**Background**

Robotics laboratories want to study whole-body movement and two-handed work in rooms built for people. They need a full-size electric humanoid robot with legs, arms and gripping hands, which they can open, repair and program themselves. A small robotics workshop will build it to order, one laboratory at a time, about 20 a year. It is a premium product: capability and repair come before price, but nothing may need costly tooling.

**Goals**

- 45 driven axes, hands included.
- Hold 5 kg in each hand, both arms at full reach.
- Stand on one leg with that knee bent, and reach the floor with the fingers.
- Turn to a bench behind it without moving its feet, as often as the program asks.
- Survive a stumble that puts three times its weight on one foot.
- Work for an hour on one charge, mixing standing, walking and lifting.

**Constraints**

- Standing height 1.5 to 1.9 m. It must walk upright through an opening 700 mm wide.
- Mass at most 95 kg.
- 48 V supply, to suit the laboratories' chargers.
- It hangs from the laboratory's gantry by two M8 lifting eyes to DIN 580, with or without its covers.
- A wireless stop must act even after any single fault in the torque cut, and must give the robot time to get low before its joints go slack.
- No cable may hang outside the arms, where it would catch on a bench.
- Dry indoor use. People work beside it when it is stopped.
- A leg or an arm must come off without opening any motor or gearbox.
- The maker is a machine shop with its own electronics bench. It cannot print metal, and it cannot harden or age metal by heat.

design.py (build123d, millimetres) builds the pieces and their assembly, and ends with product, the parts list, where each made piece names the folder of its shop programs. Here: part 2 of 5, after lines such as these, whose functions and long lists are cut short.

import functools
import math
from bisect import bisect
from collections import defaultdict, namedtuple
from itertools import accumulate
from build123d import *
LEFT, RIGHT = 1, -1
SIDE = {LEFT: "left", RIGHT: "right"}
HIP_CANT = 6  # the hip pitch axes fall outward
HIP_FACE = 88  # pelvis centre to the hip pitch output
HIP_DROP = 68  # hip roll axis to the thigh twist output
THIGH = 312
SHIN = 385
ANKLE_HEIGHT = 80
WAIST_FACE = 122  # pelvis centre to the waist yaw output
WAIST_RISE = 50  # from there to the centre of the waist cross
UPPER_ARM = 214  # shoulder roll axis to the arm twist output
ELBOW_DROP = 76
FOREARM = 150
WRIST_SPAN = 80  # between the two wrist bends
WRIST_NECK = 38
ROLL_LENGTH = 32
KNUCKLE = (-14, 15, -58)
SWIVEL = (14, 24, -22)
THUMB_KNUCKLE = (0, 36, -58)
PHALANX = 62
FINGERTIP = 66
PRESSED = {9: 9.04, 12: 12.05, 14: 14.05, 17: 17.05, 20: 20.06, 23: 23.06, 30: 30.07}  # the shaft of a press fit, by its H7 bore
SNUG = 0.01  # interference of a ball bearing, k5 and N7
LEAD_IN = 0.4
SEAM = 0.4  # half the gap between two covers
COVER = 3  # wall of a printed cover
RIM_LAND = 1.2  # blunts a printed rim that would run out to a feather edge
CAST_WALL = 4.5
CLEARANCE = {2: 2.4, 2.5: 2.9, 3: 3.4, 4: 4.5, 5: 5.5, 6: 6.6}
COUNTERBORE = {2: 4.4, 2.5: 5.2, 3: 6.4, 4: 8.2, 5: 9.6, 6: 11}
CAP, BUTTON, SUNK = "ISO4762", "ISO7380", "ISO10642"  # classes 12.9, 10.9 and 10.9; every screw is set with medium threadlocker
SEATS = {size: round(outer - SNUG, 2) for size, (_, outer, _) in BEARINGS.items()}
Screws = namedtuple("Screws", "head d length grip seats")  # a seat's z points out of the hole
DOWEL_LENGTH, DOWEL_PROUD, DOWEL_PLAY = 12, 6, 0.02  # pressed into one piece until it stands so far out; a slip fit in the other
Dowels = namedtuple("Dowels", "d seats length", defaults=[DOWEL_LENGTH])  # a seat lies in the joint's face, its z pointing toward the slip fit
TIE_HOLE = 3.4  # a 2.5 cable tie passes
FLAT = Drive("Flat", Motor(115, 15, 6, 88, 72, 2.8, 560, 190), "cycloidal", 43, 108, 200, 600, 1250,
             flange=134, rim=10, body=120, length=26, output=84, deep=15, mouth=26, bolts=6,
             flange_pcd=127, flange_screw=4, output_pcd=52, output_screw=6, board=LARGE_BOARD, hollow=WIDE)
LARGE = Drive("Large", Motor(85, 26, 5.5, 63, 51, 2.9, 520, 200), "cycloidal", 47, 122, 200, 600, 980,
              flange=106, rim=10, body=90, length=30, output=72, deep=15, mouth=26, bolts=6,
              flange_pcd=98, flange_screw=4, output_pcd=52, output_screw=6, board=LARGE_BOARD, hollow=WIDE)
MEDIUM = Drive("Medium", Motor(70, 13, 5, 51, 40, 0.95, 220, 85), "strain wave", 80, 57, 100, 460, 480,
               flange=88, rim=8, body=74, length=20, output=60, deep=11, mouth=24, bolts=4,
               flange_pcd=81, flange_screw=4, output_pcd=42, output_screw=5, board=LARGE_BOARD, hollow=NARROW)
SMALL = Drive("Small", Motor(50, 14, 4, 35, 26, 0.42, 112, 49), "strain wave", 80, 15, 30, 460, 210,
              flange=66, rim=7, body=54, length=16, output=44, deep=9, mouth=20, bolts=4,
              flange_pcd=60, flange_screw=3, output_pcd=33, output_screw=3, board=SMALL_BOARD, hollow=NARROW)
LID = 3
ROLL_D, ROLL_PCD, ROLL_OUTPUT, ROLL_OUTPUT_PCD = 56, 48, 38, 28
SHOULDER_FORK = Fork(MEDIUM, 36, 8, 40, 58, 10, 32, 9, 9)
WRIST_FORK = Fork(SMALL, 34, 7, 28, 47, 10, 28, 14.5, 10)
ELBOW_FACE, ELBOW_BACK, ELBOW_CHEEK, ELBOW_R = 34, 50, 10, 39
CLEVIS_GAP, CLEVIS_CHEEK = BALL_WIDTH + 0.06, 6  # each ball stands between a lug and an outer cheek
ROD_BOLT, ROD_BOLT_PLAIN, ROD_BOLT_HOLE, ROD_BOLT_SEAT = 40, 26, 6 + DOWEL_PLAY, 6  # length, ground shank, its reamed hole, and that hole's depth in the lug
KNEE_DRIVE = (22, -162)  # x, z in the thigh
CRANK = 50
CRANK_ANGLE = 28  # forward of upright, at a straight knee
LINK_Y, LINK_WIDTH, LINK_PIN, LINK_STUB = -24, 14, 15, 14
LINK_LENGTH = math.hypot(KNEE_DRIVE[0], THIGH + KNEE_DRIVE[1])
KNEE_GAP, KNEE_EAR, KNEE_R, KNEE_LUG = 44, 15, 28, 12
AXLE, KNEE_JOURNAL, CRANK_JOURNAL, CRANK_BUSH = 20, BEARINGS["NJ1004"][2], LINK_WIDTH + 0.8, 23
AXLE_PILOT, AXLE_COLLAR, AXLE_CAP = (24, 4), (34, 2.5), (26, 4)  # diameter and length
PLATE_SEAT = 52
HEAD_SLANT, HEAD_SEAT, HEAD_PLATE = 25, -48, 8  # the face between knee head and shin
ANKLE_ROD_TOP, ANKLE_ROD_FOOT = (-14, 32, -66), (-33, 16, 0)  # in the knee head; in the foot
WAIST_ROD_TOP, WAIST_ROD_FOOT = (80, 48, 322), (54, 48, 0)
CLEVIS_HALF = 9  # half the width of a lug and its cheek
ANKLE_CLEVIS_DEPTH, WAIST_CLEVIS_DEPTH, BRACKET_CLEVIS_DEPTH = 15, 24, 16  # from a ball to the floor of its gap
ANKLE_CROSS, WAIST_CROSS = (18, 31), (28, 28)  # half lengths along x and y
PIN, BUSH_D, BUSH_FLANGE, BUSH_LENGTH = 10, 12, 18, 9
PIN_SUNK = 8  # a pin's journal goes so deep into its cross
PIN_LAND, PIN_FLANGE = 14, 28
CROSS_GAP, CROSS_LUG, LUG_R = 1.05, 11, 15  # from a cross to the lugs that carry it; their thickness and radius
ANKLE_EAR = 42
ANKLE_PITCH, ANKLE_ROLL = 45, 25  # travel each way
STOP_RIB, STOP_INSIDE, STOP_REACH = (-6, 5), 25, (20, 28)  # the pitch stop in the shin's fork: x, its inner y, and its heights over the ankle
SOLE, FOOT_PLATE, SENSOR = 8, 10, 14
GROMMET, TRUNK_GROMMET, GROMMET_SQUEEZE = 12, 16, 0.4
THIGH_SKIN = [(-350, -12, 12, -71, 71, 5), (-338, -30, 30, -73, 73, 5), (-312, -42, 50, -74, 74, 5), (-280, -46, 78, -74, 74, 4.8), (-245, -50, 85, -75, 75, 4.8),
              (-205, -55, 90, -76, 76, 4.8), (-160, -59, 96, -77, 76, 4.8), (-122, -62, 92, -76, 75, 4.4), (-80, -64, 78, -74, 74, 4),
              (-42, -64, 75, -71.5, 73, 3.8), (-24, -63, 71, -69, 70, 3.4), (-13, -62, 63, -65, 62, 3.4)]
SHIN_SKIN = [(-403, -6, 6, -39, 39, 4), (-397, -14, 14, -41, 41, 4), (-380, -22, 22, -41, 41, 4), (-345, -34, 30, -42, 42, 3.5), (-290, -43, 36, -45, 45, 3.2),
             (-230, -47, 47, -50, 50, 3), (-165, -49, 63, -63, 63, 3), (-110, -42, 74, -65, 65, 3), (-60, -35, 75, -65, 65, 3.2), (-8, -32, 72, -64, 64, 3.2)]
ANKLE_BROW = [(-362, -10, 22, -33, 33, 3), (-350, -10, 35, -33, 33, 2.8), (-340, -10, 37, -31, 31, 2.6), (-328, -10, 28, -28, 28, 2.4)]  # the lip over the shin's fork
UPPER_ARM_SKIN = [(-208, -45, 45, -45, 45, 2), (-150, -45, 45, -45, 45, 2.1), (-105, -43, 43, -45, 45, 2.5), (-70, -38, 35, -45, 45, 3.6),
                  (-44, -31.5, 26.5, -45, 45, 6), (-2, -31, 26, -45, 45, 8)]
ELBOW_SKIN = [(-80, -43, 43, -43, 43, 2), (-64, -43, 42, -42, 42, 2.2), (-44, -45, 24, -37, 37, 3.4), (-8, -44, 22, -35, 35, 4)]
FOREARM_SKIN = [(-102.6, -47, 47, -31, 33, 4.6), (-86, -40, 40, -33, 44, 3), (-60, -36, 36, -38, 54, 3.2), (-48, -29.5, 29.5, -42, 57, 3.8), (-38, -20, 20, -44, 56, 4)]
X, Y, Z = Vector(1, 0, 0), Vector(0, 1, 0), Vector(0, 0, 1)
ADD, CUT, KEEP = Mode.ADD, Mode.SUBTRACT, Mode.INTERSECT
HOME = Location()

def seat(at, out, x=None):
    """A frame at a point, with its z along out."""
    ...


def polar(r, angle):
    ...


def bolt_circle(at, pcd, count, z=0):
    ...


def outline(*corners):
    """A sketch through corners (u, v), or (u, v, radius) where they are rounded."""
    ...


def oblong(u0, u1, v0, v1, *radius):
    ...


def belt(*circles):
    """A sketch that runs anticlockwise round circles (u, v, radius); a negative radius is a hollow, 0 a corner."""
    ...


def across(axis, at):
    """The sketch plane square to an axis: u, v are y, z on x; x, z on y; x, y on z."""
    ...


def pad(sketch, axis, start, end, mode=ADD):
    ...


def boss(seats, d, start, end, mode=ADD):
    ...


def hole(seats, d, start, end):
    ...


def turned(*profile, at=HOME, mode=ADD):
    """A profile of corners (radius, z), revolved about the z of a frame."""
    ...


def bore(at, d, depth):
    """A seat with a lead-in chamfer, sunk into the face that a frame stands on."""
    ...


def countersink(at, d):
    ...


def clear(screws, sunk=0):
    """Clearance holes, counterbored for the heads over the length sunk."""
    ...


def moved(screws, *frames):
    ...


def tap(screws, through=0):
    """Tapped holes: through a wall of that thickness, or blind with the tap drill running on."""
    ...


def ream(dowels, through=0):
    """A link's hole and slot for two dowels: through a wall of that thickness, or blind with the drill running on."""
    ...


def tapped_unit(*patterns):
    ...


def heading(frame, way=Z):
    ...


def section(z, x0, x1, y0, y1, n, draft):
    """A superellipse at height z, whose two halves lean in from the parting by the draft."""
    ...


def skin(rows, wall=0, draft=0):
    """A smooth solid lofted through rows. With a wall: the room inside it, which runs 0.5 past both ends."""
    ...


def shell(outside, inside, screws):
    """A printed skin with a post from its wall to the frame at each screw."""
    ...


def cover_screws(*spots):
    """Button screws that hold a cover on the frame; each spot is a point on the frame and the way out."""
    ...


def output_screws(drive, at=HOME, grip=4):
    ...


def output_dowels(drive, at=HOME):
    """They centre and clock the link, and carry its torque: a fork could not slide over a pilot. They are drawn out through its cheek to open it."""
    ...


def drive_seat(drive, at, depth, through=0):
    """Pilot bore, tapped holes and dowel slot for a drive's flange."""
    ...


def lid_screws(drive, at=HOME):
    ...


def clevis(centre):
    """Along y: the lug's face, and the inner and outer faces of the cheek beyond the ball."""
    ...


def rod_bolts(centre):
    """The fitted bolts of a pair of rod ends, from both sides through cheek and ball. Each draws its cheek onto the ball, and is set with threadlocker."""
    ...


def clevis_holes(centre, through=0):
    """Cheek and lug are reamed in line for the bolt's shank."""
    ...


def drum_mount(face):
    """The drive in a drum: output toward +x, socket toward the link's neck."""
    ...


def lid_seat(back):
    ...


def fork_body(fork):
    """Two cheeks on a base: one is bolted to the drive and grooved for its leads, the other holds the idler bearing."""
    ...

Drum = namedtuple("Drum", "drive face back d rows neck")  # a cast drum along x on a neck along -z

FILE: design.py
ELBOW_DRUM = Drum(MEDIUM, ELBOW_FACE, ELBOW_BACK, 90, ELBOW_SKIN, ELBOW_DROP)
ARM_DRUM = Drum(MEDIUM, SHOULDER_FORK.gap, SHOULDER_FORK.gap - 1, 92, UPPER_ARM_SKIN, UPPER_ARM - 1 - MEDIUM.rim)
NECK_FLOOR = {HIP_DROP: 8, ELBOW_DROP: 6}
ARM_TWIST = seat((0, 0, -UPPER_ARM), -Z, -X)
ARM_VENTS = [(0, z) for z in range(-50, -92, -6)]
ARM_PLUGS = Screws(BUTTON, 3, 6, 0, [seat((x, s * y, z), Y * s) for s in (1, -1) for x, y, z in ((6, 45, 0), (0, 44, -128), (0, 44, -170))])  # they close the core's vents
HIP_PLUGS = ARM_PLUGS._replace(seats=[seat((8, s * 43.5, -46), Y * s) for s in (1, -1)])
INSERT_D, INSERT_LENGTH, STRIKE_SPOTS = 4, 6, [Pos(x, y) for x in (10, -10) for y in (14, -14)]
STRIKE_SCREWS = Screws(BUTTON, 3, 8, 2, [at * Pos(0, 0, 2) for at in STRIKE_SPOTS])
ELBOW_STRIKE = seat((-4, 43.5, -57), Y, Z)


def drum_ends(drum):
    return LID - drum.back, drum.face - 1 - drum.drive.rim


def neck_root(drum):
    """The output face that a drum's neck is bolted to."""
    return Pos(0, 0, -drum.neck)


def neck_screws(drum):
    return output_screws(drum.drive, neck_root(drum), NECK_FLOOR[drum.neck])


def neck_room(drum, floor):
    with BuildPart() as room:
        add(skin(drum.rows, CAST_WALL, 2))
        pad(oblong(-60, 60, -60, 60), "z", floor - drum.neck, -drum.neck - 10, CUT)
    return room.part


def neck_outside(drum, stock=0):
    with BuildPart() as neck:
        add(skin(drum.rows, draft=1.5))
        if drum is ELBOW_DRUM:
            loft([ELBOW_STRIKE * Pos(0, 0, z) * oblong(-15 - g, 15 + g, -20 - g, 20 + g, 4 + g) for z, g in ((-14, 2), (stock, 0.5))])
    return neck.part


def drum_body(drum, floor):
    back, front = drum_ends(drum)
    with BuildPart() as body:
        add(neck_outside(drum))
        pad(oblong(-60, 60, -60, 60), "z", -drum.neck, -drum.neck - 10, CUT)
        boss(seat((0, 0, 0), X), drum.d, back, front)
        add(neck_room(drum, floor), mode=CUT)
        drive_seat(drum.drive, drum_mount(drum.face), front - back)
        tap(lid_screws(drum.drive, lid_seat(drum.back)))
    return body.part


def plug_holes(plugs):
    hole(plugs.seats, COUNTERBORE[plugs.d], 0, 3)
    tap(plugs, 9)


def make_drum_link(drum):
    screws = neck_screws(drum)
    with BuildPart() as link:
        add(drum_body(drum, screws.grip + 1.5))
        hole(neck_root(drum), drum.drive.mouth, 0, screws.grip + 2)
        clear(screws, drum.neck + drum.d)  # the hex key passes through the drum's crown
        ream(output_dowels(drum.drive, neck_root(drum)), screws.grip + 2)
        if drum is ELBOW_DRUM:
            tap(moved(STRIKE_SCREWS, ELBOW_STRIKE), 14)
        else:
            plug_holes(HIP_PLUGS)
    return link.part


def make_strike_plate():
    """One on the elbow link and one on the forearm take the knocks."""
    with BuildPart() as plate:
        pad(oblong(-15, 15, -20, 20, 4), "z", 0, STRIKE_SCREWS.grip)
        clear(STRIKE_SCREWS)
    return plate.part


def make_upper_arm():
    with BuildPart() as arm:
        add(drum_body(ARM_DRUM, 14))
        drive_seat(MEDIUM, ARM_TWIST, 15)
        for x, z in ARM_VENTS:
            pad(belt((x - 10, z, 1.6), (x + 10, z, 1.6)), "y", -60, 60, CUT)
        plug_holes(ARM_PLUGS)
    return arm.part


# ================================================================ pelvis and waist
def hip_mount(side):
    return Rot(-side * HIP_CANT, 0, 0) * seat((0, side * HIP_FACE, 0), Y * side, X * side)


WAIST_MOUNT = Pos(0, 0, WAIST_FACE)
WAIST_ROOT = Pos(0, 0, -WAIST_RISE)
PELVIS_DEPTH, PELVIS_FLOOR, PELVIS_ROUND, PELVIS_TOP = 68, -68, -8, WAIST_FACE - 1 - FLAT.rim
PELVIS_SCREWS = cover_screws(*[((PELVIS_DEPTH, s * 38, 103), X) for s in (1, -1)])
IMU_SCREWS = Screws(CAP, 3, 8, 3, [Pos(s * 17, 0, PELVIS_FLOOR + 3) for s in (1, -1)])
WAIST_DECK, WAIST_RING_TOP, WAIST_R = 10 - WAIST_RISE, -16, 95
WAIST_ROD_LUG = 17  # thickness
BUMPER_ANGLES = (0, 140, 220)
BUMPER_SCREWS = Screws(CAP, 4, 35, 27, [Pos(81, s * 9, WAIST_DECK + 27) for s in (1, -1)])


def pelvis_side(z, inset=0):
    """Half the width of the pelvis frame, whose sides carry the canted hip drives."""
    return (HIP_FACE - 1 - FLAT.rim - inset + z * math.sin(math.radians(HIP_CANT))) / math.cos(math.radians(HIP_CANT))


def symmetric(*half):
    return outline(*half, *[(-c[0], *c[1:]) for c in reversed(half)])


def make_pelvis_frame():
    with BuildPart() as frame:
        pad(symmetric((pelvis_side(-84), -84), (pelvis_side(60), 60), (68, PELVIS_TOP)), "x", -PELVIS_DEPTH, PELVIS_DEPTH)
        pad(belt((0, PELVIS_ROUND, PELVIS_DEPTH), (PELVIS_DEPTH, PELVIS_TOP, 0), (-PELVIS_DEPTH, PELVIS_TOP, 0)), "y", -100, 100, KEEP)
        pad(symmetric((pelvis_side(PELVIS_FLOOR, 12), PELVIS_FLOOR, 11), (pelvis_side(56, 12), 56, 20), (60, PELVIS_TOP - 14, 11)), "x", -80, 80, CUT)
        drive_seat(FLAT, WAIST_MOUNT, 24)
        for s in SIDE:
            drive_seat(FLAT, hip_mount(s), 50)
        tap(moved(PELVIS_SCREWS, HOME, Rot(0, 0, 180)))
        tap(IMU_SCREWS)
    return frame.part


def pelvis_form(grow, top):
    """The pelvis seen from outside, grown from its frame; its sides stand level with the hip drives' flanges."""
    depth, inset = PELVIS_DEPTH + grow, -4.5 - grow
    with BuildPart() as form:
        pad(belt((0, PELVIS_ROUND, depth + 2), (depth, top, 0), (-depth, top, 0)), "y", -120, 120)
        pad(symmetric((pelvis_side(-100, inset), -100), (pelvis_side(54, inset), 54, 120), (76 + grow, 130)), "x", -90, 90, KEEP)
        fillet([e for e in form.edges() if abs((e % 0.5).Y) < 0.5 and abs(e.center().Y) > 50 and e.bounding_box().size.Z > 1], 3 + grow)
    return form.part


def make_pelvis_cover():
    with BuildPart() as cover:
        add(shell(pelvis_form(1 + COVER, PELVIS_TOP + 1 + COVER), pelvis_form(1, PELVIS_TOP + 1), [PELVIS_SCREWS]))
        turned((0, PELVIS_TOP + 2), (69, PELVIS_TOP + 2), (WAIST_R - 9, WAIST_FACE - 5), (WAIST_R - 9, WAIST_FACE - 1), (0, WAIST_FACE - 1))  # collar under the waist ring
        pad(oblong(SEAM, 100, -120, 120), "z", -100, WAIST_FACE, KEEP)
        hole([WAIST_MOUNT, hip_mount(LEFT), hip_mount(RIGHT)], FLAT.flange + 1, -12, 20)
        pad(belt((-14, 22, 3), (14, 22, 3)), "x", 60, 100, CUT)
    return cover.part


def make_inertial_unit():
    with BuildPart() as unit:
        pad(oblong(-21, 21, -10, 10, 3), "z", PELVIS_FLOOR, PELVIS_FLOOR + 3)
        pad(oblong(-12, 12, -10, 10, 2), "z", PELVIS_FLOOR, PELVIS_FLOOR + 14)
        clear(IMU_SCREWS)
    return unit.part


def make_waist_base():
    back, front = (WAIST_ROD_FOOT[0] + s * CLEVIS_HALF for s in (-1, 1))
    lug, (face, inner, outer) = WAIST_CROSS[0] + CROSS_GAP, clevis(WAIST_ROD_FOOT)
    with BuildPart() as base:
        boss(HOME, 2 * WAIST_R - 14, -WAIST_RISE, WAIST_DECK)
        for s in (1, -1):
            pad(belt((0, 0, LUG_R), (-LUG_R, WAIST_DECK, 0), (LUG_R, WAIST_DECK, 0)), "x", s * lug, s * (lug + CROSS_LUG))
            pad(outline((back, WAIST_DECK), (front, WAIST_DECK), (front, 8, 7), (back, 8, 7)), "y", s * (face - WAIST_ROD_LUG), s * outer)
            pad(oblong(s * face, s * inner, -WAIST_CLEVIS_DEPTH, LUG_R, 6.5), "x", back, front, CUT)
        boss(HOME, 2 * WAIST_R - 14, -WAIST_RISE, LUG_R + 1, KEEP)
        pin_holes(pin_seats(WAIST_CROSS)[:2])
        clevis_holes(WAIST_ROD_FOOT, WAIST_ROD_LUG - ROD_BOLT_SEAT)
        hole(WAIST_ROOT, FLAT.mouth, 0, 10)
        clear(output_screws(FLAT, WAIST_ROOT), 6)
        ream(output_dowels(FLAT, WAIST_ROOT))
        tap(BUMPER_SCREWS._replace(seats=[Rot(0, 0, a) * s for a in BUMPER_ANGLES for s in BUMPER_SCREWS.seats]), 10)
    return base.part


def make_waist_ring():
    seats = [Rot(0, 0, a) * s for a in BUMPER_ANGLES for s in BUMPER_SCREWS.seats]
    with BuildPart() as ring:
        turned((WAIST_R - 6.6, 1 - WAIST_RISE), (WAIST_R - 2, 1 - WAIST_RISE), (WAIST_R, 4 - WAIST_RISE), (WAIST_R, WAIST_RING_TOP, 3), (76, WAIST_RING_TOP),
               (76, WAIST_RING_TOP - COVER), (WAIST_R - COVER, WAIST_RING_TOP - COVER), (WAIST_R - COVER, WAIST_DECK), (WAIST_R - 6.6, WAIST_DECK - 3))
        for s in (1, -1):  # the rod ends' cheeks rise through the lip
            pad(oblong(0, WAIST_ROD_FOOT[0] + CLEVIS_HALF + 1, 0, s * (clevis(WAIST_ROD_FOOT)[2] + 1), 1), "z", WAIST_RING_TOP - COVER, WAIST_RING_TOP, CUT)
        boss(seats, 11, -BUMPER_SCREWS.grip, -4)
        clear(BUMPER_SCREWS._replace(seats=seats))
    return ring.part


def make_waist_bumper():
    with BuildPart() as bumper:
        loft([across("z", WAIST_RING_TOP) * oblong(72, 93, -21, 21, 6), across("z", WAIST_RING_TOP + 7) * oblong(71, 93, -22, 22, 6),
              across("z", WAIST_RING_TOP + 27) * oblong(70, 77, -5, 5, 3)], ruled=True)
        clear(BUMPER_SCREWS, 30)
    return bumper.part


def make_waist_guard():
    with BuildPart() as guard:
        pad(outline((72, WAIST_RING_TOP), (WAIST_R + 0.5, WAIST_RING_TOP), (WAIST_R + 0.5, -46), (WAIST_R + 6, -42, 3), (WAIST_R + 7, 0, 8), (84, 24, 4), (72, 6, 4)), "y", -27, 27)
        clear(BUMPER_SCREWS, 40)
    return guard.part


def cross_seats(size):
    return [seat(way * (s * half), way * s, Z) for way, half in zip((X, Y), size) for s in (1, -1)]


def make_cross(size):
    """The block of a universal joint, with a cable way through its middle."""
    (a, b), half = size, BUSH_FLANGE / 2
    with BuildPart() as cross:
        pad(symmetric((half, -b), (a - half, half - a, 6.5), (a, -half), (a, half), (a - half, a - half, 6.5), (half, b)), "z", -half, half)
        Hole(a - BUSH_LENGTH - 1)
        for at in cross_seats(size):
            bore(at, BUSH_D, at.position.length)
        if size == ANKLE_CROSS:
            face, root, tip = STOP_RIB[1], math.hypot(half, half), STOP_REACH[1]
            finger = Rot(0, 0, -ANKLE_PITCH) * outline((0, root), (root, 0), (face + 10, 9, 6), (face + 6, tip, 3), (face, tip), (face, root, 3.2))
            for s in (1, -1):  # the push tubes pass the bevels; the fingers meet the shin's ribs when the ankle is fully bent
                pad(outline((0, 10.6), (-a, 10.6 - a), (-a, 10.6)), "y", s * (half - 1), s * b, CUT)
                pad(finger, "y", s * STOP_INSIDE, s * b)
    return cross.part


def pin_seats(size):
    """The outer faces of the lugs round a cross."""
    return [at * Pos(0, 0, CROSS_GAP + CROSS_LUG) for at in cross_seats(size)]


def pin_holes(seats):
    for at in seats:
        bore(at, PIN_LAND, CROSS_LUG)
    tap(moved(CROSS_PIN_SCREWS, *seats), CROSS_LUG)


def make_flanged_pin(lug, screws):
    """Its journal runs in a cross's bush and its land is a slip fit in the lug. Its flange, on z = 0, is screwed to that and takes the overhung moment."""
    journal, land, rim, top = PIN / 2 - 0.01, PIN_LAND / 2 - 0.01, PIN_FLANGE / 2, screws.grip
    tip = -lug - CROSS_GAP - PIN_SUNK
    with BuildPart() as pin:
        turned((0, tip), (journal - LEAD_IN, tip), (journal, tip + LEAD_IN), (journal, -lug), (land - LEAD_IN, -lug), (land, LEAD_IN - lug), (land, 0),
               (rim, 0), (rim, top), (0, top))
        clear(screws)
        tap(Screws(CAP, 5, 5, 0, [Pos(0, 0, top)]))
    return pin.part


def make_cross_pin():
    """Peak waist yaw puts 44 N m on its flange, which six screws at 3 kN keep shut to 79."""
    return make_flanged_pin(CROSS_LUG, CROSS_PIN_SCREWS)


def make_ankle_pin():
    return make_flanged_pin(ANKLE_EAR - ANKLE_CROSS[1] - CROSS_GAP, ANKLE_PIN_SCREWS)


HEEL = 41  # the back of the ankle bracket's rear lug
HEEL_PIN_TIP = ANKLE_CROSS[0] - PIN_SUNK
HEEL_BOLT = seat((PIN / 2, 0, -ANKLE_ROD_FOOT[0] - HEEL_PIN_TIP), X)
HEEL_BOLT_LENGTH, HEEL_BOLT_PLAIN = 60, 52  # one countersunk bolt, set with threadlocker, passes both of an ankle's lower balls
HEEL_NUT, HEEL_NUT_FLANGE = (9, CLEVIS_CHEEK - 0.2), (12, 2)  # diameter and length
HEEL_BOLT_SEAT, HEEL_NUT_SEAT = rod_bolts(ANKLE_ROD_FOOT).seats
SADDLE = [(y, -(BUSH_FLANGE / 2 + y * math.sin(math.radians(ANKLE_ROLL))) / math.cos(math.radians(ANKLE_ROLL))) for y in (18.5, 12)]  # y, z of a flank of the roll stop
SADDLE_HALF = 5.5
HEEL_STEM = -20  # below this the heel's cheeks are drawn in, to clear the shin's fork
ANKLE_PIN_SCREWS, CROSS_PIN_SCREWS = (Screws(SUNK, 3, 10, 2.5, bolt_circle(HOME, 20.5, count, 2.5)) for count in (4, 6))
ANKLE_EARS = [seat((0, s * ANKLE_EAR, -SHIN), Y * s, X) for s in (1, -1)]


def make_heel_pin():
    """The ankle's rear roll pin. It fills the lug that the rod ends are clamped to, and their bolt passes through it."""
    with BuildPart() as pin:
        boss(HOME, PIN - 0.02, 0, HEEL - HEEL_PIN_TIP)
        chamfer(pin.edges().filter_by(GeomType.CIRCLE), LEAD_IN)
        hole(HEEL_BOLT, 6.2, 0, -PIN)
    return pin.part


def make_heel_nut():
    """Pressed into the far cheek of the ankle bracket. Like the bolt's head it lies flush, so that both swing into the shin's fork"""
    (d, length), (flange, thick) = HEEL_NUT, HEEL_NUT_FLANGE
    r = PRESSED[d] / 2
    with BuildPart() as nut:
        turned((3, 0), (flange / 2 - LEAD_IN, 0), (flange / 2, -LEAD_IN), (flange / 2, -thick), (r, -thick), (r, LEAD_IN - length), (r - LEAD_IN, -length), (3, -length))
    return nut.part


# ================================================================ leg: drawn for the left, whose outer side is +y
TWIST_MOUNT = Rot(0, 0, 90)
KNEE_MOUNT = seat((KNEE_DRIVE[0], 0, KNEE_DRIVE[1]), -Y, Z)
WEB = (1 + FLAT.rim, 13 + FLAT.rim)
BRIDGE = (58 - THIGH, 80 - THIGH)
PLATE_SCREWS = Screws(CAP, 5, 16, KNEE_GAP + KNEE_EAR - PLATE_SEAT,
                      [seat((x, -KNEE_GAP - KNEE_EAR, z), -Y) for x, z in ((30, -40), (-30, -38), (-3, BRIDGE[0] + 5), (-3, BRIDGE[1] - 5))])
PLATE_DOWELS = Dowels(8, [seat((x, -PLATE_SEAT, z), -Y) for x, z in ((5, sum(BRIDGE) / 2), (29, -30))], 16)  # they carry the inner bearing's load; the nearer one centres its seat
PLATE_DOWEL_SEAT = PLATE_DOWELS.d - 0.02
THIGH_GROMMET = Pos(16, 33.5, BRIDGE[1] - 8)
OUTER_SCREWS = cover_screws(((0, 55, -36), Y), ((20, KNEE_GAP + KNEE_EAR, 42 - THIGH), Y), ((-46, WEB[1], -112), Y))
INNER_SCREWS = cover_screws(*[((x, -KNEE_GAP - KNEE_EAR, z), -Y) for x, z in ((0, -56), (20, 42 - THIGH))])
KNEE_HEAD = Rot(0, -HEAD_SLANT, 0)
HEAD_SCREWS = Screws(CAP, 5, 12, 3, [Pos(x, y, HEAD_SEAT + 3) for x, y in ((47, 0), (47, 26), (-48, 24), (-48, -24))])
HEAD_GROMMET = Pos(10, 12, HEAD_SEAT + HEAD_PLATE)
LEVER = polar(CRANK, 90 - CRANK_ANGLE - HEAD_SLANT)
CRANK_THICK = -LINK_Y - LINK_WIDTH / 2 - 0.5
CRANK_PIN_SEAT = Pos(CRANK, 0, CRANK_THICK - AXLE_COLLAR[1])
FOOT_PLUG, FOOT_TIE = (21, 0, -322), (33, 0, -262)  # behind the shin's front wall, in reach from its fork
SHIN_PADS = [(12, 66, -140), (4, 54, -222)]
THIGH_SPLIT = -36
THIGH_PAD = Pos(84, 0, -264) * Rot(0, 103, 0)
PAD_LIP = (14, 2)  # length and corner radius
THIGH_PAD_LIP = THIGH_PAD * seat((19, 0, -1), X, Z)  # round the edge of the knee's opening
SHIN_PAD = Pos(80, 0, -46) * Rot(0, 90, 0)
FOOT_DECK = SOLE + FOOT_PLATE - ANKLE_HEIGHT
BRACKET_SCREWS = Screws(CAP, 5, 10, 5, [Pos(x, s * 21, FOOT_DECK + SENSOR + 5) for x in (11, -11) for s in (1, -1)])
FOOT_SCREWS = Screws(CAP, 5, 10, 4.5, [seat((s * 21, y, FOOT_DECK - 4.5), -Z) for y in (11, -11) for s in (1, -1)])
INSTEP_SCREWS = cover_screws(((60, 0, FOOT_DECK), Z), ((150, 0, FOOT_DECK), Z))


def ear_outline(*upper):
    """A knee ear; its back is hollowed for the calf."""
    return belt((0, -THIGH, KNEE_R), *upper, (-28, 70 - THIGH, -20))

def knee_bearing_seat(side):
    """For a roller bearing: near the ends of the knee's range the link puts up to 8.4 kN on the inner one."""
    at = seat((0, side * (KNEE_GAP + KNEE_EAR), -THIGH), Y * side)
    bore(at, SEATS["NJ1004"], KNEE_EAR - 2)
    hole(at, 37, 0, -KNEE_EAR)


@functools.cache
def make_thigh_frame():
    """Ring for the twist drive, web for the knee drive, outer knee ear, and a bridge that stops the knee short of its linkage's dead centres."""
    outer, top, pressed = KNEE_GAP + KNEE_EAR, -1 - LARGE.rim, PLATE_DOWELS.length - DOWEL_PROUD
    with BuildPart() as frame:
        pad(ear_outline((*KNEE_DRIVE, 68.5), (85, -84, -30), (55, top, 0), (-55, top, 0), (-35, -120, 20), (*KNEE_DRIVE, 68.5)), "y", -PLATE_SEAT, outer)
        pad(outline((-70, -46), (WEB[0], -46), (WEB[0], BRIDGE[1]), (-70, BRIDGE[1])), "x", -100, 100, CUT)
        pad(outline((70, -46), (WEB[1], -46), (WEB[1], BRIDGE[1] - 8), (70, BRIDGE[1] - 8)), "x", -100, 100, CUT)
        pad(oblong(-70, KNEE_GAP, -400, BRIDGE[0], 11), "x", -100, 100, CUT)
        pad(oblong(12, 100, -400, -100), "y", -70, WEB[0], CUT)
        pad(oblong(55, 70, -50, 0), "x", -100, 100, CUT)
        for s in (1, -1):  # the ring's corners
            pad(outline((s * 36, -PLATE_SEAT - 1), (s * 56, -24), (s * 56, -PLATE_SEAT - 1)), "z", 0, -46, CUT)
            pad(outline((s * 22, 56), (s * 56, WEB[1]), (s * 56, 56)), "z", 0, -46, CUT)
        pad(oblong(-45.5, 45.5, -91, -46, 11), "y", 0, 30, CUT)
        drive_seat(LARGE, TWIST_MOUNT, 48)
        drive_seat(FLAT, KNEE_MOUNT, 12, 12)
        knee_bearing_seat(1)
        hole(THIGH_GROMMET, TRUNK_GROMMET, 0, -20)  # the shank's plug passes
        tap(PLATE_SCREWS)
        hole(PLATE_DOWELS.seats, PLATE_DOWEL_SEAT, 0, -pressed)
        hole(PLATE_DOWELS.seats, PLATE_DOWELS.d - 0.3, 0, -pressed - 1.5)
        tap(OUTER_SCREWS)
    return frame.part


@functools.cache
def make_thigh_plate():
    outer = KNEE_GAP + KNEE_EAR
    with BuildPart() as plate:
        pad(ear_outline((28, -170, 30), (29, -30, 9), (-30, -38, 8), (-6, -160, 30)), "y", -outer, -PLATE_SEAT)
        boss(seat((0, 0, -THIGH), -Y), 2 * KNEE_R - 2, KNEE_GAP, PLATE_SEAT)
        pad(belt((12, -176, 24), (3, -90, 20)), "y", -outer, 0, CUT)
        knee_bearing_seat(-1)
        clear(PLATE_SCREWS)
        ream(PLATE_DOWELS, outer - PLATE_SEAT)
        tap(INNER_SCREWS, outer - PLATE_SEAT)
    return plate.part


def axle_cap_seat(journal):
    return Pos(0, 0, AXLE_COLLAR[1] + journal)


def axle_holes(z):
    return bolt_circle(HOME, 11, 3, z)


def axle_screws(journal):
    """They pass through cap and stub axle, and go one and a half diameters or more into the metal under its pilot."""
    head = AXLE_COLLAR[1] + journal + AXLE_CAP[1]
    grip = head + AXLE_PILOT[1]
    return Screws(CAP, 5, 5 * math.ceil((grip + 7.5) / 5), grip, axle_holes(head))


def axle_seat(at, journal, wall):
    bore(at, *AXLE_PILOT)
    tap(moved(axle_screws(journal), at), wall - AXLE_PILOT[1])


def knee_lug(side):
    return seat((0, side * (KNEE_GAP - 0.5), 0), Y * side, Z)


def make_knee_crank():
    """Bolted to the knee drive's output; the pin lies along x."""
    step, rim = CRANK_PIN_SEAT.position.Z, AXLE_COLLAR[0] / 2
    with BuildPart() as crank:
        pad(belt((0, 0, 36), (CRANK, 0, rim)), "z", 0, CRANK_THICK)
        pad(oblong(CRANK - rim - 1, CRANK + rim + 1, -36, 36), "z", step, CRANK_THICK, CUT)
        Hole(FLAT.mouth / 2)
        clear(output_screws(FLAT), CRANK_THICK)
        ream(output_dowels(FLAT), CRANK_THICK)
        axle_seat(CRANK_PIN_SEAT, CRANK_JOURNAL, step)
    return crank.part


def make_knee_link():
    with BuildPart() as link:
        pad(belt((0, 0, 16), (LINK_LENGTH / 2, -400, -391), (LINK_LENGTH, 0, 13), (LINK_LENGTH / 2, -40, 56)), "z", -LINK_WIDTH / 2, LINK_WIDTH / 2)
        for x, d in ((0, CRANK_BUSH), (LINK_LENGTH, LINK_PIN + 2)):
            bore(Pos(x, 0, LINK_WIDTH / 2), d, LINK_WIDTH)
    return link.part


def make_lever_pin():
    """Both cheeks of the lever carry it. Its journal runs in the knee link's bush, and its stub passes through that and is pressed home."""
    r, stub, journal, length = LINK_PIN / 2 - 0.01, PRESSED[LINK_STUB] / 2, 24.8, 34
    with BuildPart() as pin:
        turned((0, 2), (8.5, 2), (9, 1.5), (9, 0), (r, 0), (r, -journal), (stub, -journal), (stub, 1 - length), (stub - 0.5, -length), (0, -length))
    return pin.part


def make_stub_axle(d, journal):
    """Its pilot takes the shear. Three screws at 9 kN keep its collar, on z = 0, shut to 170 N m: a knee bearing asks 71 at most, the crank 119."""
    pilot, tip, rim, collar = AXLE_PILOT[0] / 2 - 0.01, 0.2 - AXLE_PILOT[1], AXLE_COLLAR[0] / 2, AXLE_COLLAR[1]
    r, land, top = d / 2, AXLE_CAP[0] / 2, collar + journal
    with BuildPart() as axle:
        turned((0, tip), (pilot - LEAD_IN, tip), (pilot, tip + LEAD_IN), (pilot, 0), (rim, 0), (rim, collar - 0.5), (land, collar - 0.5), (land, collar),
               (r, collar), (r, top - LEAD_IN), (r - LEAD_IN, top), (0, top))
        clear(axle_screws(journal))
    return axle.part


def make_crank_pin():
    return make_stub_axle(AXLE - 0.02, CRANK_JOURNAL)


def make_knee_axle():
    return make_stub_axle(AXLE + SNUG, KNEE_JOURNAL)


def make_axle_cap():
    """Keeps a knee bearing's inner ring, or the link, on its stub axle."""
    d, thick = AXLE_CAP
    with BuildPart() as cap:
        turned((0, 0), (d / 2, 0), (d / 2, thick - 1), (d / 2 - 1, thick), (0, thick))
        hole(axle_holes(thick), CLEARANCE[5], 0, -thick)
    return cap.part


@functools.cache
def make_knee_head():
    """Closes the shin, and carries the knee's lugs, its lever and the clevises of the ankle's push rods."""
    deck, outer = HEAD_SEAT + HEAD_PLATE, KNEE_GAP - 0.5
    (x, _, z), (lug, *cheek) = ANKLE_ROD_TOP, clevis(ANKLE_ROD_TOP)
    horn = belt((0, 0, 19), (-19, deck, 0), (LEVER[0] + 14, deck, 0), (*LEVER, 14))
    with BuildPart() as head:
        pad(oblong(-61, 57, -63, 63, 42), "z", HEAD_SEAT, deck)
        pad(horn, "y", -outer, -7)
        for front, floor in ((26, -22), (70, 2)):
            pad(oblong(-40, front, LINK_Y - LINK_WIDTH / 2 - 0.5, LINK_Y + LINK_WIDTH / 2 + 0.5, 6.5), "z", floor, 60, CUT)
        pad(belt((0, 0, 19), (-19, deck, 0), (19, deck, 0)), "y", outer - KNEE_LUG, outer)
        for faces in ((-lug, lug), cheek, [-y for y in cheek]):
            pad(oblong(x - CLEVIS_HALF, x + CLEVIS_HALF, z - CLEVIS_HALF, HEAD_SEAT), "y", *faces)
        for s in (1, -1):
            axle_seat(knee_lug(s), KNEE_JOURNAL, KNEE_LUG)
        lever = seat((LEVER[0], -outer, LEVER[1]), -Y)
        hole(lever, LINK_STUB, 0, -outer)
        hole(lever, LINK_PIN, 0, -outer - LINK_Y)
        hole(lever, 19, 0, -2)
        hole(HEAD_GROMMET, TRUNK_GROMMET, 0, -HEAD_PLATE)
        clear(HEAD_SCREWS, 5)
        clevis_holes(ANKLE_ROD_TOP)
    return head.part


def shin_screws(side):
    return cover_screws(*[((x, side * y, z), Y * side) for x, y, z in SHIN_PADS])


def shin_top(stock=0):
    """All that lies above the shin's slanted top face."""
    return KNEE_HEAD * Pos(0, 0, HEAD_SEAT + stock) * Solid.make_box(300, 300, 150, Plane((-150, -150, 0)))


def shin_outside(stock=0):
    with BuildPart() as outside:
        add(skin(SHIN_SKIN, draft=1.5))
        add(skin(ANKLE_BROW, draft=1.5))
        for x, y, z in SHIN_PADS:
            for s in (1, -1):
                turned((0, stock), (5, stock), (8, -7), (0, -7), at=seat((x, s * y, z), Y * s))
        for ear in ANKLE_EARS:
            turned((0, stock), (PIN_FLANGE / 2 + 1, stock), (PIN_FLANGE / 2 + 2.5, -13), (0, -13), at=ear)
    return outside.part


SHIN_MOUTH = oblong(-40, 40, -59, 59, 30)


def shin_room():
    with BuildPart() as room:
        add(skin(SHIN_SKIN[2:], CAST_WALL, 2))
        add(shin_top(-14), mode=CUT)
        pad(oblong(-60, 60, -60, 60), "z", 40 - SHIN, -SHIN, CUT)
    return room.part


def make_shin():
    gap, roof, heel = ANKLE_CROSS[1] + CROSS_GAP, 42 - SHIN, STOP_REACH[0] - SHIN
    with BuildPart() as shin:
        add(shin_outside())
        add(shin_top(), mode=CUT)
        add(shin_room(), mode=CUT)
        extrude(KNEE_HEAD * Pos(0, 0, HEAD_SEAT) * SHIN_MOUTH, 15, dir=heading(KNEE_HEAD, -Z), mode=CUT)
        for face, end in zip(STOP_RIB, (-60, 60)):
            pad(oblong(-gap, gap, -SHIN - 40, roof, 9), "x", face, end, CUT)
        pad(symmetric((gap, -SHIN - 40), (gap, heel, 4.2), (STOP_INSIDE, heel), (STOP_INSIDE, roof)), "x", *STOP_RIB, CUT)
        pad(oblong(-gap, gap, -SHIN - 40, 82 - SHIN, 9), "x", -60, -16, CUT)  # the push rods leave here
        for ear in ANKLE_EARS:
            bore(ear, PIN_LAND, 12)
        hole([seat(Vector(FOOT_TIE) + (0, 5 * s, -1), X) for s in (1, -1)], TIE_HOLE, -1, 12)  # under the guard
        tap(moved(ANKLE_PIN_SCREWS, *ANKLE_EARS), 12)
        hole(KNEE_HEAD * seat((ANKLE_ROD_TOP[0], 0, ANKLE_ROD_TOP[2] - 5), Y), 14, -70, 70)
        tap(moved(HEAD_SCREWS._replace(seats=[*HEAD_SCREWS.seats, handed(RIGHT, HEAD_SCREWS.seats[1])]), KNEE_HEAD))  # for either knee head
        for s in (1, -1):
            tap(shin_screws(s), 12)
    return shin.part


def make_knee_pad(long, corner=6):
    with BuildPart() as knee_pad:
        pad(oblong(-long / 2, long / 2, -25, 25, corner), "z", 0, 6)
    return knee_pad.part


def thigh_form(wall):
    """The thigh's skin with the round bulge over the knee drive."""
    with BuildPart() as form:
        add(skin(THIGH_SKIN, wall))
        turned((0, wall - 34), (60 - wall, wall - 34), (83 - wall, -4, 30), (84 - wall, 82 - wall, 14 - wall), (40, 90 - wall, 60), (0, 90 - wall), at=seat((KNEE_DRIVE[0], 0, KNEE_DRIVE[1]), Y, Z))
    return form.part


@functools.cache
def thigh_shell():
    with BuildPart() as cover:
        add(shell(thigh_form(0), thigh_form(COVER), [OUTER_SCREWS, INNER_SCREWS]))
        pad(outline((-60, -360), (-60, 14 - THIGH, 20), (-32, 32 - THIGH, 10), (32, 32 - THIGH, 10), (60, 14 - THIGH, 20), (60, -360)), "x", -10, 120, CUT)
        pad(outline((-68, -360), (-68, -200, 40), (-30, -142, 25), (30, -142, 25), (68, -200, 40), (68, -360)), "x", -90, -9, CUT)  # room for the calf
        for side, start in ((72, [(-50, -220), (-38.4, -223)]), (-72, [(-50, -198), (-41.8, -198)])):  # its rims are blunted, and so are both ends
            pad(outline(*start, (-30.4, -282, 100), (-32, -309, 40), (-28.5, -328), (-50, -328)), "y", side * 0.9, side, CUT)
        for end, x0, x1, y0, y1, squareness in (THIGH_SKIN[0], THIGH_SKIN[-1]):
            extrude(Face(section(end, x0 + RIM_LAND, x1 - RIM_LAND, y0 + RIM_LAND, y1 - RIM_LAND, squareness, 0)), 2 * RIM_LAND, both=True, mode=CUT)
        extrude(THIGH_PAD * oblong(-22, 19, -29, 29, 7), 6, dir=heading(THIGH_PAD, -Z))  # the flat that the knee pad is bonded to
        extrude(THIGH_PAD * oblong(-19, 22, -26, 26, 5), 12, dir=heading(THIGH_PAD), mode=CUT)
        pad(oblong(THIGH_SPLIT - 2.5, THIGH_SPLIT + 2.5, -40, 0, 2), "x", 30, 100, CUT)  # notch to lever the covers apart
    return cover.part


@functools.cache
def make_thigh_cover(outer):
    with BuildPart() as cover:
        add(thigh_shell())
        pad(oblong(-120, 120, -400, 0), "y", *((THIGH_SPLIT + SEAM, 120) if outer else (-120, THIGH_SPLIT - SEAM)), KEEP)
    return cover.part


@functools.cache
def shin_shell():
    with BuildPart() as cover:
        add(skin(SHIN_SKIN[3:], -1.5 - COVER))
        add(skin(SHIN_SKIN[2:], -1.5), mode=CUT)
        add(shin_top(), mode=CUT)
        for s in (1, -1):
            screws = shin_screws(s)
            hole(screws.seats, 14, -COVER, -12)
            boss(screws.seats, 16, -COVER, 0)
            clear(screws, 6)
    return cover.part


@functools.cache
def make_shin_guard():
    with BuildPart() as guard:
        add(shin_shell())
        pad(outline((12, -326, 8), (100, -326), (100, 0), (30, 0), (34, -95, 20), (-12, -120, 20), (-14, -240, 15), (12, -262, 15)), "y", -34, 80, KEEP)
        extrude(SHIN_PAD * Pos(0, 0, 3) * oblong(-46, 38, -31, 31, 10), 6.2, dir=-X)  # a rim round the pad, which rises over the knee
        extrude(SHIN_PAD * oblong(-32.5, 32.5, -25.5, 25.5, 6.5), 4, dir=X, mode=CUT)
        hole(seat((65, 57, -43), X + Y), 4.5, -8, 5)
    return guard.part


@functools.cache
def make_calf_cover():
    with BuildPart() as cover:
        add(shin_shell())
        pad(outline((-40, -244, 6), (36, -244, 6), (52, -185, 20), (58, -116, 8), (-40, -116, 6)), "y", -80, -35, KEEP)
        lining = cover.faces().sort_by(SortBy.AREA)[-2:].sort_by(Axis.Y)[-1]
        chamfer(lining.outer_wire().edges(), RIM_LAND)
    return cover.part


def make_ankle_bracket():
    """The cross lands on the saddle between its lugs at either end of the roll, 1.5 degrees before a rod end binds"""
    lug, (half, inner, outer), eye = ANKLE_CROSS[0] + CROSS_GAP, clevis(ANKLE_ROD_FOOT), HEEL + ANKLE_ROD_FOOT[0]
    low, front = FOOT_DECK + SENSOR, lug + CROSS_LUG
    plan = belt((-HEEL, inner, 0), (-HEEL, -inner, 0), (-12, 0, 32), (0, 0, 32), (front, -LUG_R - 1, 0), (front, LUG_R + 1, 0), (0, 0, 32), (-12, 0, 32))
    with BuildPart() as cheeks:
        pad(belt((ANKLE_ROD_FOOT[0], 0, eye), (-HEEL, low, 0), (-lug, low, 0), (-lug, HEEL_STEM, 0)), "y", -outer, outer)
        pad(symmetric((inner, low), (inner, HEEL_STEM, 7), (outer, -eye), (outer, LUG_R)), "x", -HEEL, -lug, KEEP)
        for s in (1, -1):
            pad(oblong(s * half, s * inner, -ANKLE_CLEVIS_DEPTH, 2 * LUG_R, 7), "x", -HEEL, -lug, CUT)
        pad(oblong(-inner, inner, 0, LUG_R), "x", -HEEL, -lug, CUT)
    with BuildPart() as bracket:
        pad(plan, "z", low, low + 11)
        pad(belt((0, 0, LUG_R), (-29, low + 18, -7), (-40, low + 11, 0), (0, low, 0), (40, low + 11, 0), (29, low + 18, -7)), "x", lug, front)
        pad(outline((-half, low + 11), (half, low + 11), (half, 11, 6), (-half, 11, 6)), "x", -lug, -HEEL)
        pad(plan, "z", low, LUG_R + 1, KEEP)
        add(cheeks.part)
        pad(symmetric((SADDLE[0][0], low), *SADDLE), "x", -SADDLE_HALF, SADDLE_HALF)
        hole(seat((0, 0, 0), X), PIN, -HEEL, -lug)
        pin_holes(pin_seats(ANKLE_CROSS)[:1])
        hole(HEEL_BOLT_SEAT, ROD_BOLT_HOLE, 0, -2 * outer)
        countersink(HEEL_BOLT_SEAT, 6)
        hole(HEEL_NUT_SEAT, HEEL_NUT[0], 0, -CLEVIS_CHEEK)
        hole(HEEL_NUT_SEAT, HEEL_NUT_FLANGE[0] + 0.4, 0, -HEEL_NUT_FLANGE[1])
        Hole(7)
        clear(BRACKET_SCREWS, 6)
    return bracket.part


def make_foot_sensor():
    with BuildPart() as sensor:
        boss(HOME, 64, FOOT_DECK, FOOT_DECK + SENSOR)
        chamfer(sensor.edges().filter_by(GeomType.CIRCLE), 1)
        tapped_unit(BRACKET_SCREWS, FOOT_SCREWS)
    return sensor.part


def foot_outline(inset=0, toe=185):
    return outline((inset - 52, inset - 34, 24 - inset), (120, inset - 48, 80), (toe - inset, inset - 34, 18), (toe - inset, 34 - inset, 18), (120, 48 - inset, 80), (inset - 52, 34 - inset, 24 - inset))


def make_foot_plate():
    with BuildPart() as plate:
        pad(foot_outline(1), "z", FOOT_DECK - FOOT_PLATE, FOOT_DECK)
        for s in (1, -1):
            pad(oblong(72, 140, s * 8, s * 34, 9), "z", FOOT_DECK - 6, FOOT_DECK, CUT)
        clear(FOOT_SCREWS, 6)
        tap(INSTEP_SCREWS, FOOT_PLATE)
    return plate.part


def make_sole():
    with BuildPart() as sole:
        pad(foot_outline(), "z", 0, SOLE)
    return sole.part


def make_instep_cover():
    with BuildPart() as cover:
        loft([across("z", FOOT_DECK + rise) * foot_outline(inset, toe) for rise, inset, toe in ((0, 1, 185), (5, 2, 184), (12, 9, 160))], ruled=True)
        hole(HOME, 65, FOOT_DECK, 0)
        pad(oblong(72, 138, -32, 32, 9), "z", FOOT_DECK, FOOT_DECK + 9, CUT)
        clear(INSTEP_SCREWS, 12)
    return cover.part


# ================================================================ forearm and wrist
ELBOW_OUTPUT = seat((0, ELBOW_FACE, 0), Y, -Z)
STEM = 22
ELBOW_CAP_SCREWS = cover_screws(*[((polar(33, a)[0], ELBOW_FACE + ELBOW_CHEEK, polar(33, a)[1]), Y) for a in (90, 195, 345)])
FOREARM_SCREWS = cover_screws(*[((s * STEM, y, z), X * s) for s in (1, -1) for y, z in ((28, -66), (10, -94))])
FOREARM_PAD = seat((40.5, -9, -74), X, Z)
FOREARM_INSERTS = [FOREARM_PAD * at for at in STRIKE_SPOTS]
YAW_FORK = Pos(0, 0, -WRIST_SPAN) * Rot(0, 0, 90)
WRIST_R = SMALL.flange / 2 + 0.5
WRIST_ENDS = (LID + 1 - WRIST_FORK.gap, WRIST_FORK.gap - 1 - SMALL.rim)
RIBS, RIB_GROOVE, RIB_ROOT, RIB_DROP = range(-20, 16, 4), 1.6, WRIST_R + 0.2, 1.5  # the grooves fade out toward the foot
ROLL_SCREWS = Screws(CAP, 3, 30, 24, bolt_circle(seat((0, 0, -WRIST_NECK - 24), -Z, X), ROLL_PCD, 4))
PALM_SCREWS = Screws(CAP, 3, 8, 3, bolt_circle(seat((0, 0, -3), -Z, X), ROLL_OUTPUT_PCD, 4))


def make_forearm_frame():
    outer, base = ELBOW_FACE + ELBOW_CHEEK, WRIST_FORK.high - FOREARM
    with BuildPart() as frame:
        pad(outline((ELBOW_FACE, 40), (ELBOW_FACE, -48, 7), (14, -60, 7), (-4, base, 7), (-14, base), (-14, base - 5), (WRIST_FORK.half, base - 5), (WRIST_FORK.half, base, 12), (outer, -62), (outer, 40)), "x", -ELBOW_R, ELBOW_R)
        pad(belt((0, 0, ELBOW_R), (-STEM - 20, -52, -20), (-STEM, base, 0), (STEM, base, 0), (STEM + 20, -52, -20)), "y", -10, 50, KEEP)
        add(Pos(0, 0, -FOREARM) * fork_body(WRIST_FORK))
        hole(ELBOW_OUTPUT, MEDIUM.mouth, 0, ELBOW_CHEEK)
        clear(output_screws(MEDIUM, ELBOW_OUTPUT), ELBOW_CHEEK)
        ream(output_dowels(MEDIUM, ELBOW_OUTPUT), ELBOW_CHEEK)
        pad(oblong(-4.5, 4.5, -90, 0), "y", ELBOW_FACE + 4, outer, CUT)  # the bus runs down this groove and across the next
        pad(oblong(-ELBOW_R, ELBOW_R, -90, -82), "y", 31, outer, CUT)
        tap(ELBOW_CAP_SCREWS, ELBOW_CHEEK)
        tap(FOREARM_SCREWS)
    return frame.part


@functools.cache
def forearm_shell():
    with BuildPart() as outside:
        add(skin(FOREARM_SKIN))
        extrude(FOREARM_PAD * oblong(-15, 15, -20, 20, 4), 22, dir=-X)
        extrude(FOREARM_PAD * oblong(-15.5, 15.5, -20.5, 20.5, 4), 6, dir=X, mode=CUT)
    with BuildPart() as cover:
        add(shell(outside.part, skin(FOREARM_SKIN, 2.5), [FOREARM_SCREWS]))
        hole(seat((0, 0, 0), Y), ELBOW_DRUM.d + 3, -60, ELBOW_FACE)
        pad(oblong(-50, 50, -48, 0), "y", ELBOW_FACE - 1, 70, CUT)
        boss(FOREARM_INSERTS, 2 * INSERT_D, 0, -INSERT_LENGTH - 1)
        hole(FOREARM_INSERTS, INSERT_D, 0, -INSERT_LENGTH - 1.5)
    return cover.part


def make_forearm_cover(side):
    with BuildPart() as cover:
        add(forearm_shell())
        pad(oblong(-70, 70, -130, 0), "x", side * SEAM, side * 70, KEEP)
        for z in range(-58, -80, -5):  # vents
            pad(belt((side * 8, z, 1.2), (side * 26, z, 1.2)), "y", -60, -20, CUT)
    return cover.part


def make_elbow_cap():
    face = ELBOW_FACE + ELBOW_CHEEK
    shape = lambda r, half: belt((0, 0, r), (-half, -47.2, 0), (half, -47.2, 0))
    with BuildPart() as cap:
        loft([across("y", y) * shape(r, half) for y, r, half in ((ELBOW_FACE + 1, 44, 36), (face + 3, 44, 30), (face + 10, 38, 22), (face + 13, 29, 13))], ruled=True)
        pad(belt((0, 0, ELBOW_R + 0.4), (-STEM - 2, -50, 0), (STEM + 2, -50, 0)), "y", ELBOW_FACE, face, CUT)
        pad(belt((0, 0, 27), (0, -50, 10)), "y", face, face + 9, CUT)
        clear(ELBOW_CAP_SCREWS, 14)
    return cap.part


def wrist_drum_features():
    """Cooling ribs, drive seat and lid holes of a wrist drum."""
    with BuildPart() as grooves:
        boss([seat((x, 0, 0), X) for x in RIBS], 2 * WRIST_R + 2, 0, RIB_GROOVE)
        hole(seat((0, 0, -RIB_DROP), X), 2 * RIB_ROOT, *WRIST_ENDS)
        pad(oblong(-40, 40, -40, -2), "x", -40, 40, CUT)
    add(grooves.part, mode=CUT)
    drive_seat(SMALL, drum_mount(WRIST_FORK.gap), WRIST_ENDS[1] - WRIST_ENDS[0])
    tap(lid_screws(SMALL, lid_seat(WRIST_FORK.gap - 1)))


def wrist_drum_outline(low, half):
    return belt((0, 0, WRIST_R), (-half - 7, -25, -7), (-half, low, 0), (half, low, 0), (half + 7, -25, -7))


def make_wrist_cross():
    """The wrist pitch drum, with the fork of the wrist yaw square to it."""
    base = WRIST_FORK.high - WRIST_SPAN
    with BuildPart() as cross:
        pad(wrist_drum_outline(base, 29), "x", *WRIST_ENDS)
        add(YAW_FORK * fork_body(WRIST_FORK))
        wrist_drum_features()
        pad(oblong(-25, 12, -22, 24, 9), "z", -19, base - WRIST_FORK.base, CUT)
        hole(seat((0, 0, base - 5), Y), 6.8, 20, 42)
    return cross.part


def make_wrist_drum():
    with BuildPart() as drum:
        pad(wrist_drum_outline(-WRIST_NECK, 29), "x", *WRIST_ENDS)
        wrist_drum_features()
        pad(oblong(-26, -8, -9, 9, 4.5), "z", -20, -WRIST_NECK, CUT)
        tap(ROLL_SCREWS)
    return drum.part


def make_roll_actuator_case():
    end = 1 - WRIST_NECK - ROLL_LENGTH
    with BuildPart() as case:
        turned((0, -WRIST_NECK), (ROLL_D / 2, -WRIST_NECK), (ROLL_D / 2 + 1, end + 12), (ROLL_D / 2 + 1, end + 2), (ROLL_D / 2 - 1, end),
               (ROLL_OUTPUT / 2 + 0.1, end), (ROLL_OUTPUT / 2 + 0.1, end + 9.2), (0, end + 9.2))
        with Locations((0, 0, end + 6)), PolarLocations(ROLL_D / 2 + 1, 12):
            Box(3, 4, 9, mode=CUT)
        clear(ROLL_SCREWS, 10)
    return case.part


def make_roll_actuator_output():
    with BuildPart() as output:
        boss(HOME, ROLL_OUTPUT, 0, 10)
        tapped_unit(PALM_SCREWS)
    return output.part


# ================================================================ gripper: a digit actuator turns about y, lies along +z and is screwed down toward +x
DIGIT_BODY, DIGIT_HALF, HORN_HALF, HORN_END, FINGER_HALF, EAR_R = 36, 9, 10, -15, 13.5, 8
DIGIT_SCREWS = Screws(CAP, 2.5, 16, 12.5, [seat((DIGIT_HALF - 12.5, 0, z), -X) for z in (25, 32)])
HORN_SLOT = (-HORN_HALF, HORN_HALF + 0.15)  # the horn seats on the tapped ear, and the screws draw the other ear in
HORN_SCREWS = Screws(CAP, 2, 25, 21.5, [seat((0, HORN_HALF + 1.5, z), Y) for z in (0, -12.5)])
PALM_END = -37
PALM_PLATE_SCREWS = Screws(CAP, 3, 8, 3.5, [seat((0, s * 25, PALM_END - 3.5), -Z) for s in (1, -1)])
HAND_COVER_SCREWS = cover_screws(*[((-24, s * 20, -3), -X) for s in (1, -1)])
THUMB_ACTUATOR = seat(THUMB_KNUCKLE, -Y, Z)


def knuckle_seat(side):
    return Pos(KNUCKLE[0], side * KNUCKLE[1], KNUCKLE[2])


def swivel_seat(side):
    return seat((SWIVEL[0], side * SWIVEL[1], SWIVEL[2]), -Y * side, -X)


def make_digit_actuator_case():
    with BuildPart() as case:
        pad(belt((0, 0, DIGIT_HALF), (DIGIT_HALF, DIGIT_BODY, 0), (-DIGIT_HALF, DIGIT_BODY, 0)), "y", -7.3, 7.3)
        pad(oblong(-DIGIT_HALF, DIGIT_HALF, -9.6, 9.6, 1.5), "z", 11, DIGIT_BODY)
        hole(seat((0, 0, 0), Y), 8.1, -8, 8)
        clear(DIGIT_SCREWS, 6)
    return case.part


def make_digit_actuator_horn():
    with BuildPart() as horn:
        pad(belt((0, 0, 7), (-4.5, HORN_END, 0), (4.5, HORN_END, 0)), "y", -HORN_HALF, HORN_HALF)
        pad(oblong(-8, 8, -10, 8), "y", -7.5, 7.5, CUT)
        boss(seat((0, 0, 0), Y), 8, -8, 8)
        hole(HORN_SCREWS.seats, 2.1, 0, -25)
    return horn.part


def ear_features():
    """The two ears that are screwed to an actuator's horn."""
    clear(HORN_SCREWS, 2)
    tap(HORN_SCREWS, FINGER_HALF - HORN_HALF)


def make_phalanx():
    end = 14 - PHALANX
    with BuildPart() as phalanx:
        pad(belt((0, 0, EAR_R), (-DIGIT_HALF, -16, 0), (-6, end + 3, 3), (10, end + 3, 3), (13, -21, 0), (15.5, -12, -7)), "y", -FINGER_HALF, FINGER_HALF)
        pad(oblong(-20, DIGIT_HALF, *HORN_SLOT), "z", 20, end, CUT)
        for s in (1, -1):  # a sunk panel in each side
            pad(oblong(-3, 7, end + 4, -19, 3.2), "y", s * (FINGER_HALF - 0.6), s * FINGER_HALF, CUT)
        ear_features()
        tap(moved(DIGIT_SCREWS, Pos(0, 0, -PHALANX)), 4)
    return phalanx.part

def make_fingertip():
    with BuildPart() as tip:
        pad(belt((0, 0, EAR_R), (10, -36, 20), (1, 4 - FINGERTIP, 3), (4, -22, 0), (9, -15, 0)), "y", -FINGER_HALF, FINGER_HALF)
        pad(outline((-FINGER_HALF, 20), (-FINGER_HALF, -44, 30), (-11, -FINGERTIP, 8), (11, -FINGERTIP, 8), (FINGER_HALF, -44, 30), (FINGER_HALF, 20)), "x", -20, 20, KEEP)
        pad(oblong(4, 20, -FINGERTIP, -14), "y", -20, 20, CUT)
        pad(oblong(*HORN_SLOT, HORN_END - 3.5, 20, 3.2), "x", -20, 20, CUT)
        pad(oblong(-6, 6, -38, 0, 3.2), "x", -4, 20, CUT)
        ear_features()
    return tip.part


def make_tactile_pad():
    with BuildPart() as sensor:
        pad(outline((-13, -20, 3), (-13, -44, 30), (-11, -FINGERTIP, 8), (11, -FINGERTIP, 8), (13, -44, 30), (13, -20, 3)), "x", 4, 12)
        chamfer(sensor.faces().sort_by(Axis.X)[-1].edges(), 2.5)
        pad(oblong(-FINGER_HALF, FINGER_HALF, -47, -46), "x", 11.2, 12, CUT)  # the seam ahead of its tip
        pad(oblong(-4.5, 4.5, -34, DIGIT_BODY - PHALANX), "x", -3, 4)
    return sensor.part


@functools.cache
def make_thumb_link():
    """Swings about y, and carries the thumb's knuckle actuator."""
    floor, end = THUMB_KNUCKLE[2] + DIGIT_HALF, THUMB_KNUCKLE[1] - 14
    with BuildPart() as link:
        pad(belt((0, 0, EAR_R), (-28, -24, -20), (-FINGER_HALF, floor + 6, 0), (-FINGER_HALF, floor - 18, 0), (FINGER_HALF, floor - 18, 0), (FINGER_HALF, floor + 6, 0), (28, -24, -20)),
            "y", -FINGER_HALF, end)
        pad(oblong(FINGER_HALF, end, floor + 4, 20), "x", -20, 20, CUT)
        pad(oblong(-HORN_HALF, HORN_HALF, -20, end), "z", floor, floor - 18, CUT)
        pad(oblong(*HORN_SLOT, -36, 20, 3.2), "x", -20, 20, CUT)
        hole(Pos(0, -7), 8.2, -30, floor)
        ear_features()
        tap(moved(DIGIT_SCREWS, THUMB_ACTUATOR))
    return link.part


@functools.cache
def make_palm():
    with BuildPart() as palm:
        pad(oblong(-24, 26, -31, 31, 6), "z", 0, -6)
        pad(oblong(-5, 5, -31, 31), "z", -6, PALM_END)
        hole(HOME, 14, 0, -16)
        clear(PALM_SCREWS, 3)
        tap(moved(DIGIT_SCREWS, knuckle_seat(1), knuckle_seat(-1), swivel_seat(LEFT)), 10)
        tap(PALM_PLATE_SCREWS)
        tap(HAND_COVER_SCREWS)
    return palm.part


@functools.cache
def make_palm_plate():
    with BuildPart() as plate:
        pad(oblong(-4.6, 34, -36, 50, 5), "z", PALM_END, PALM_END - 7)
        fillet(plate.faces().sort_by(Axis.Z)[0].edges(), 2)
        pad(outline((5.5, -36), (30, -36, 6), (30, 8), (27.5, 8), (27.5, -33.5, 3.5), (5.5, -33.5)), "z", PALM_END, -1)  # shields the swivel actuator
        hole(seat((0, -24, -31), X), 8, 20, 32)
        clear(PALM_PLATE_SCREWS, 5)
    return plate.part
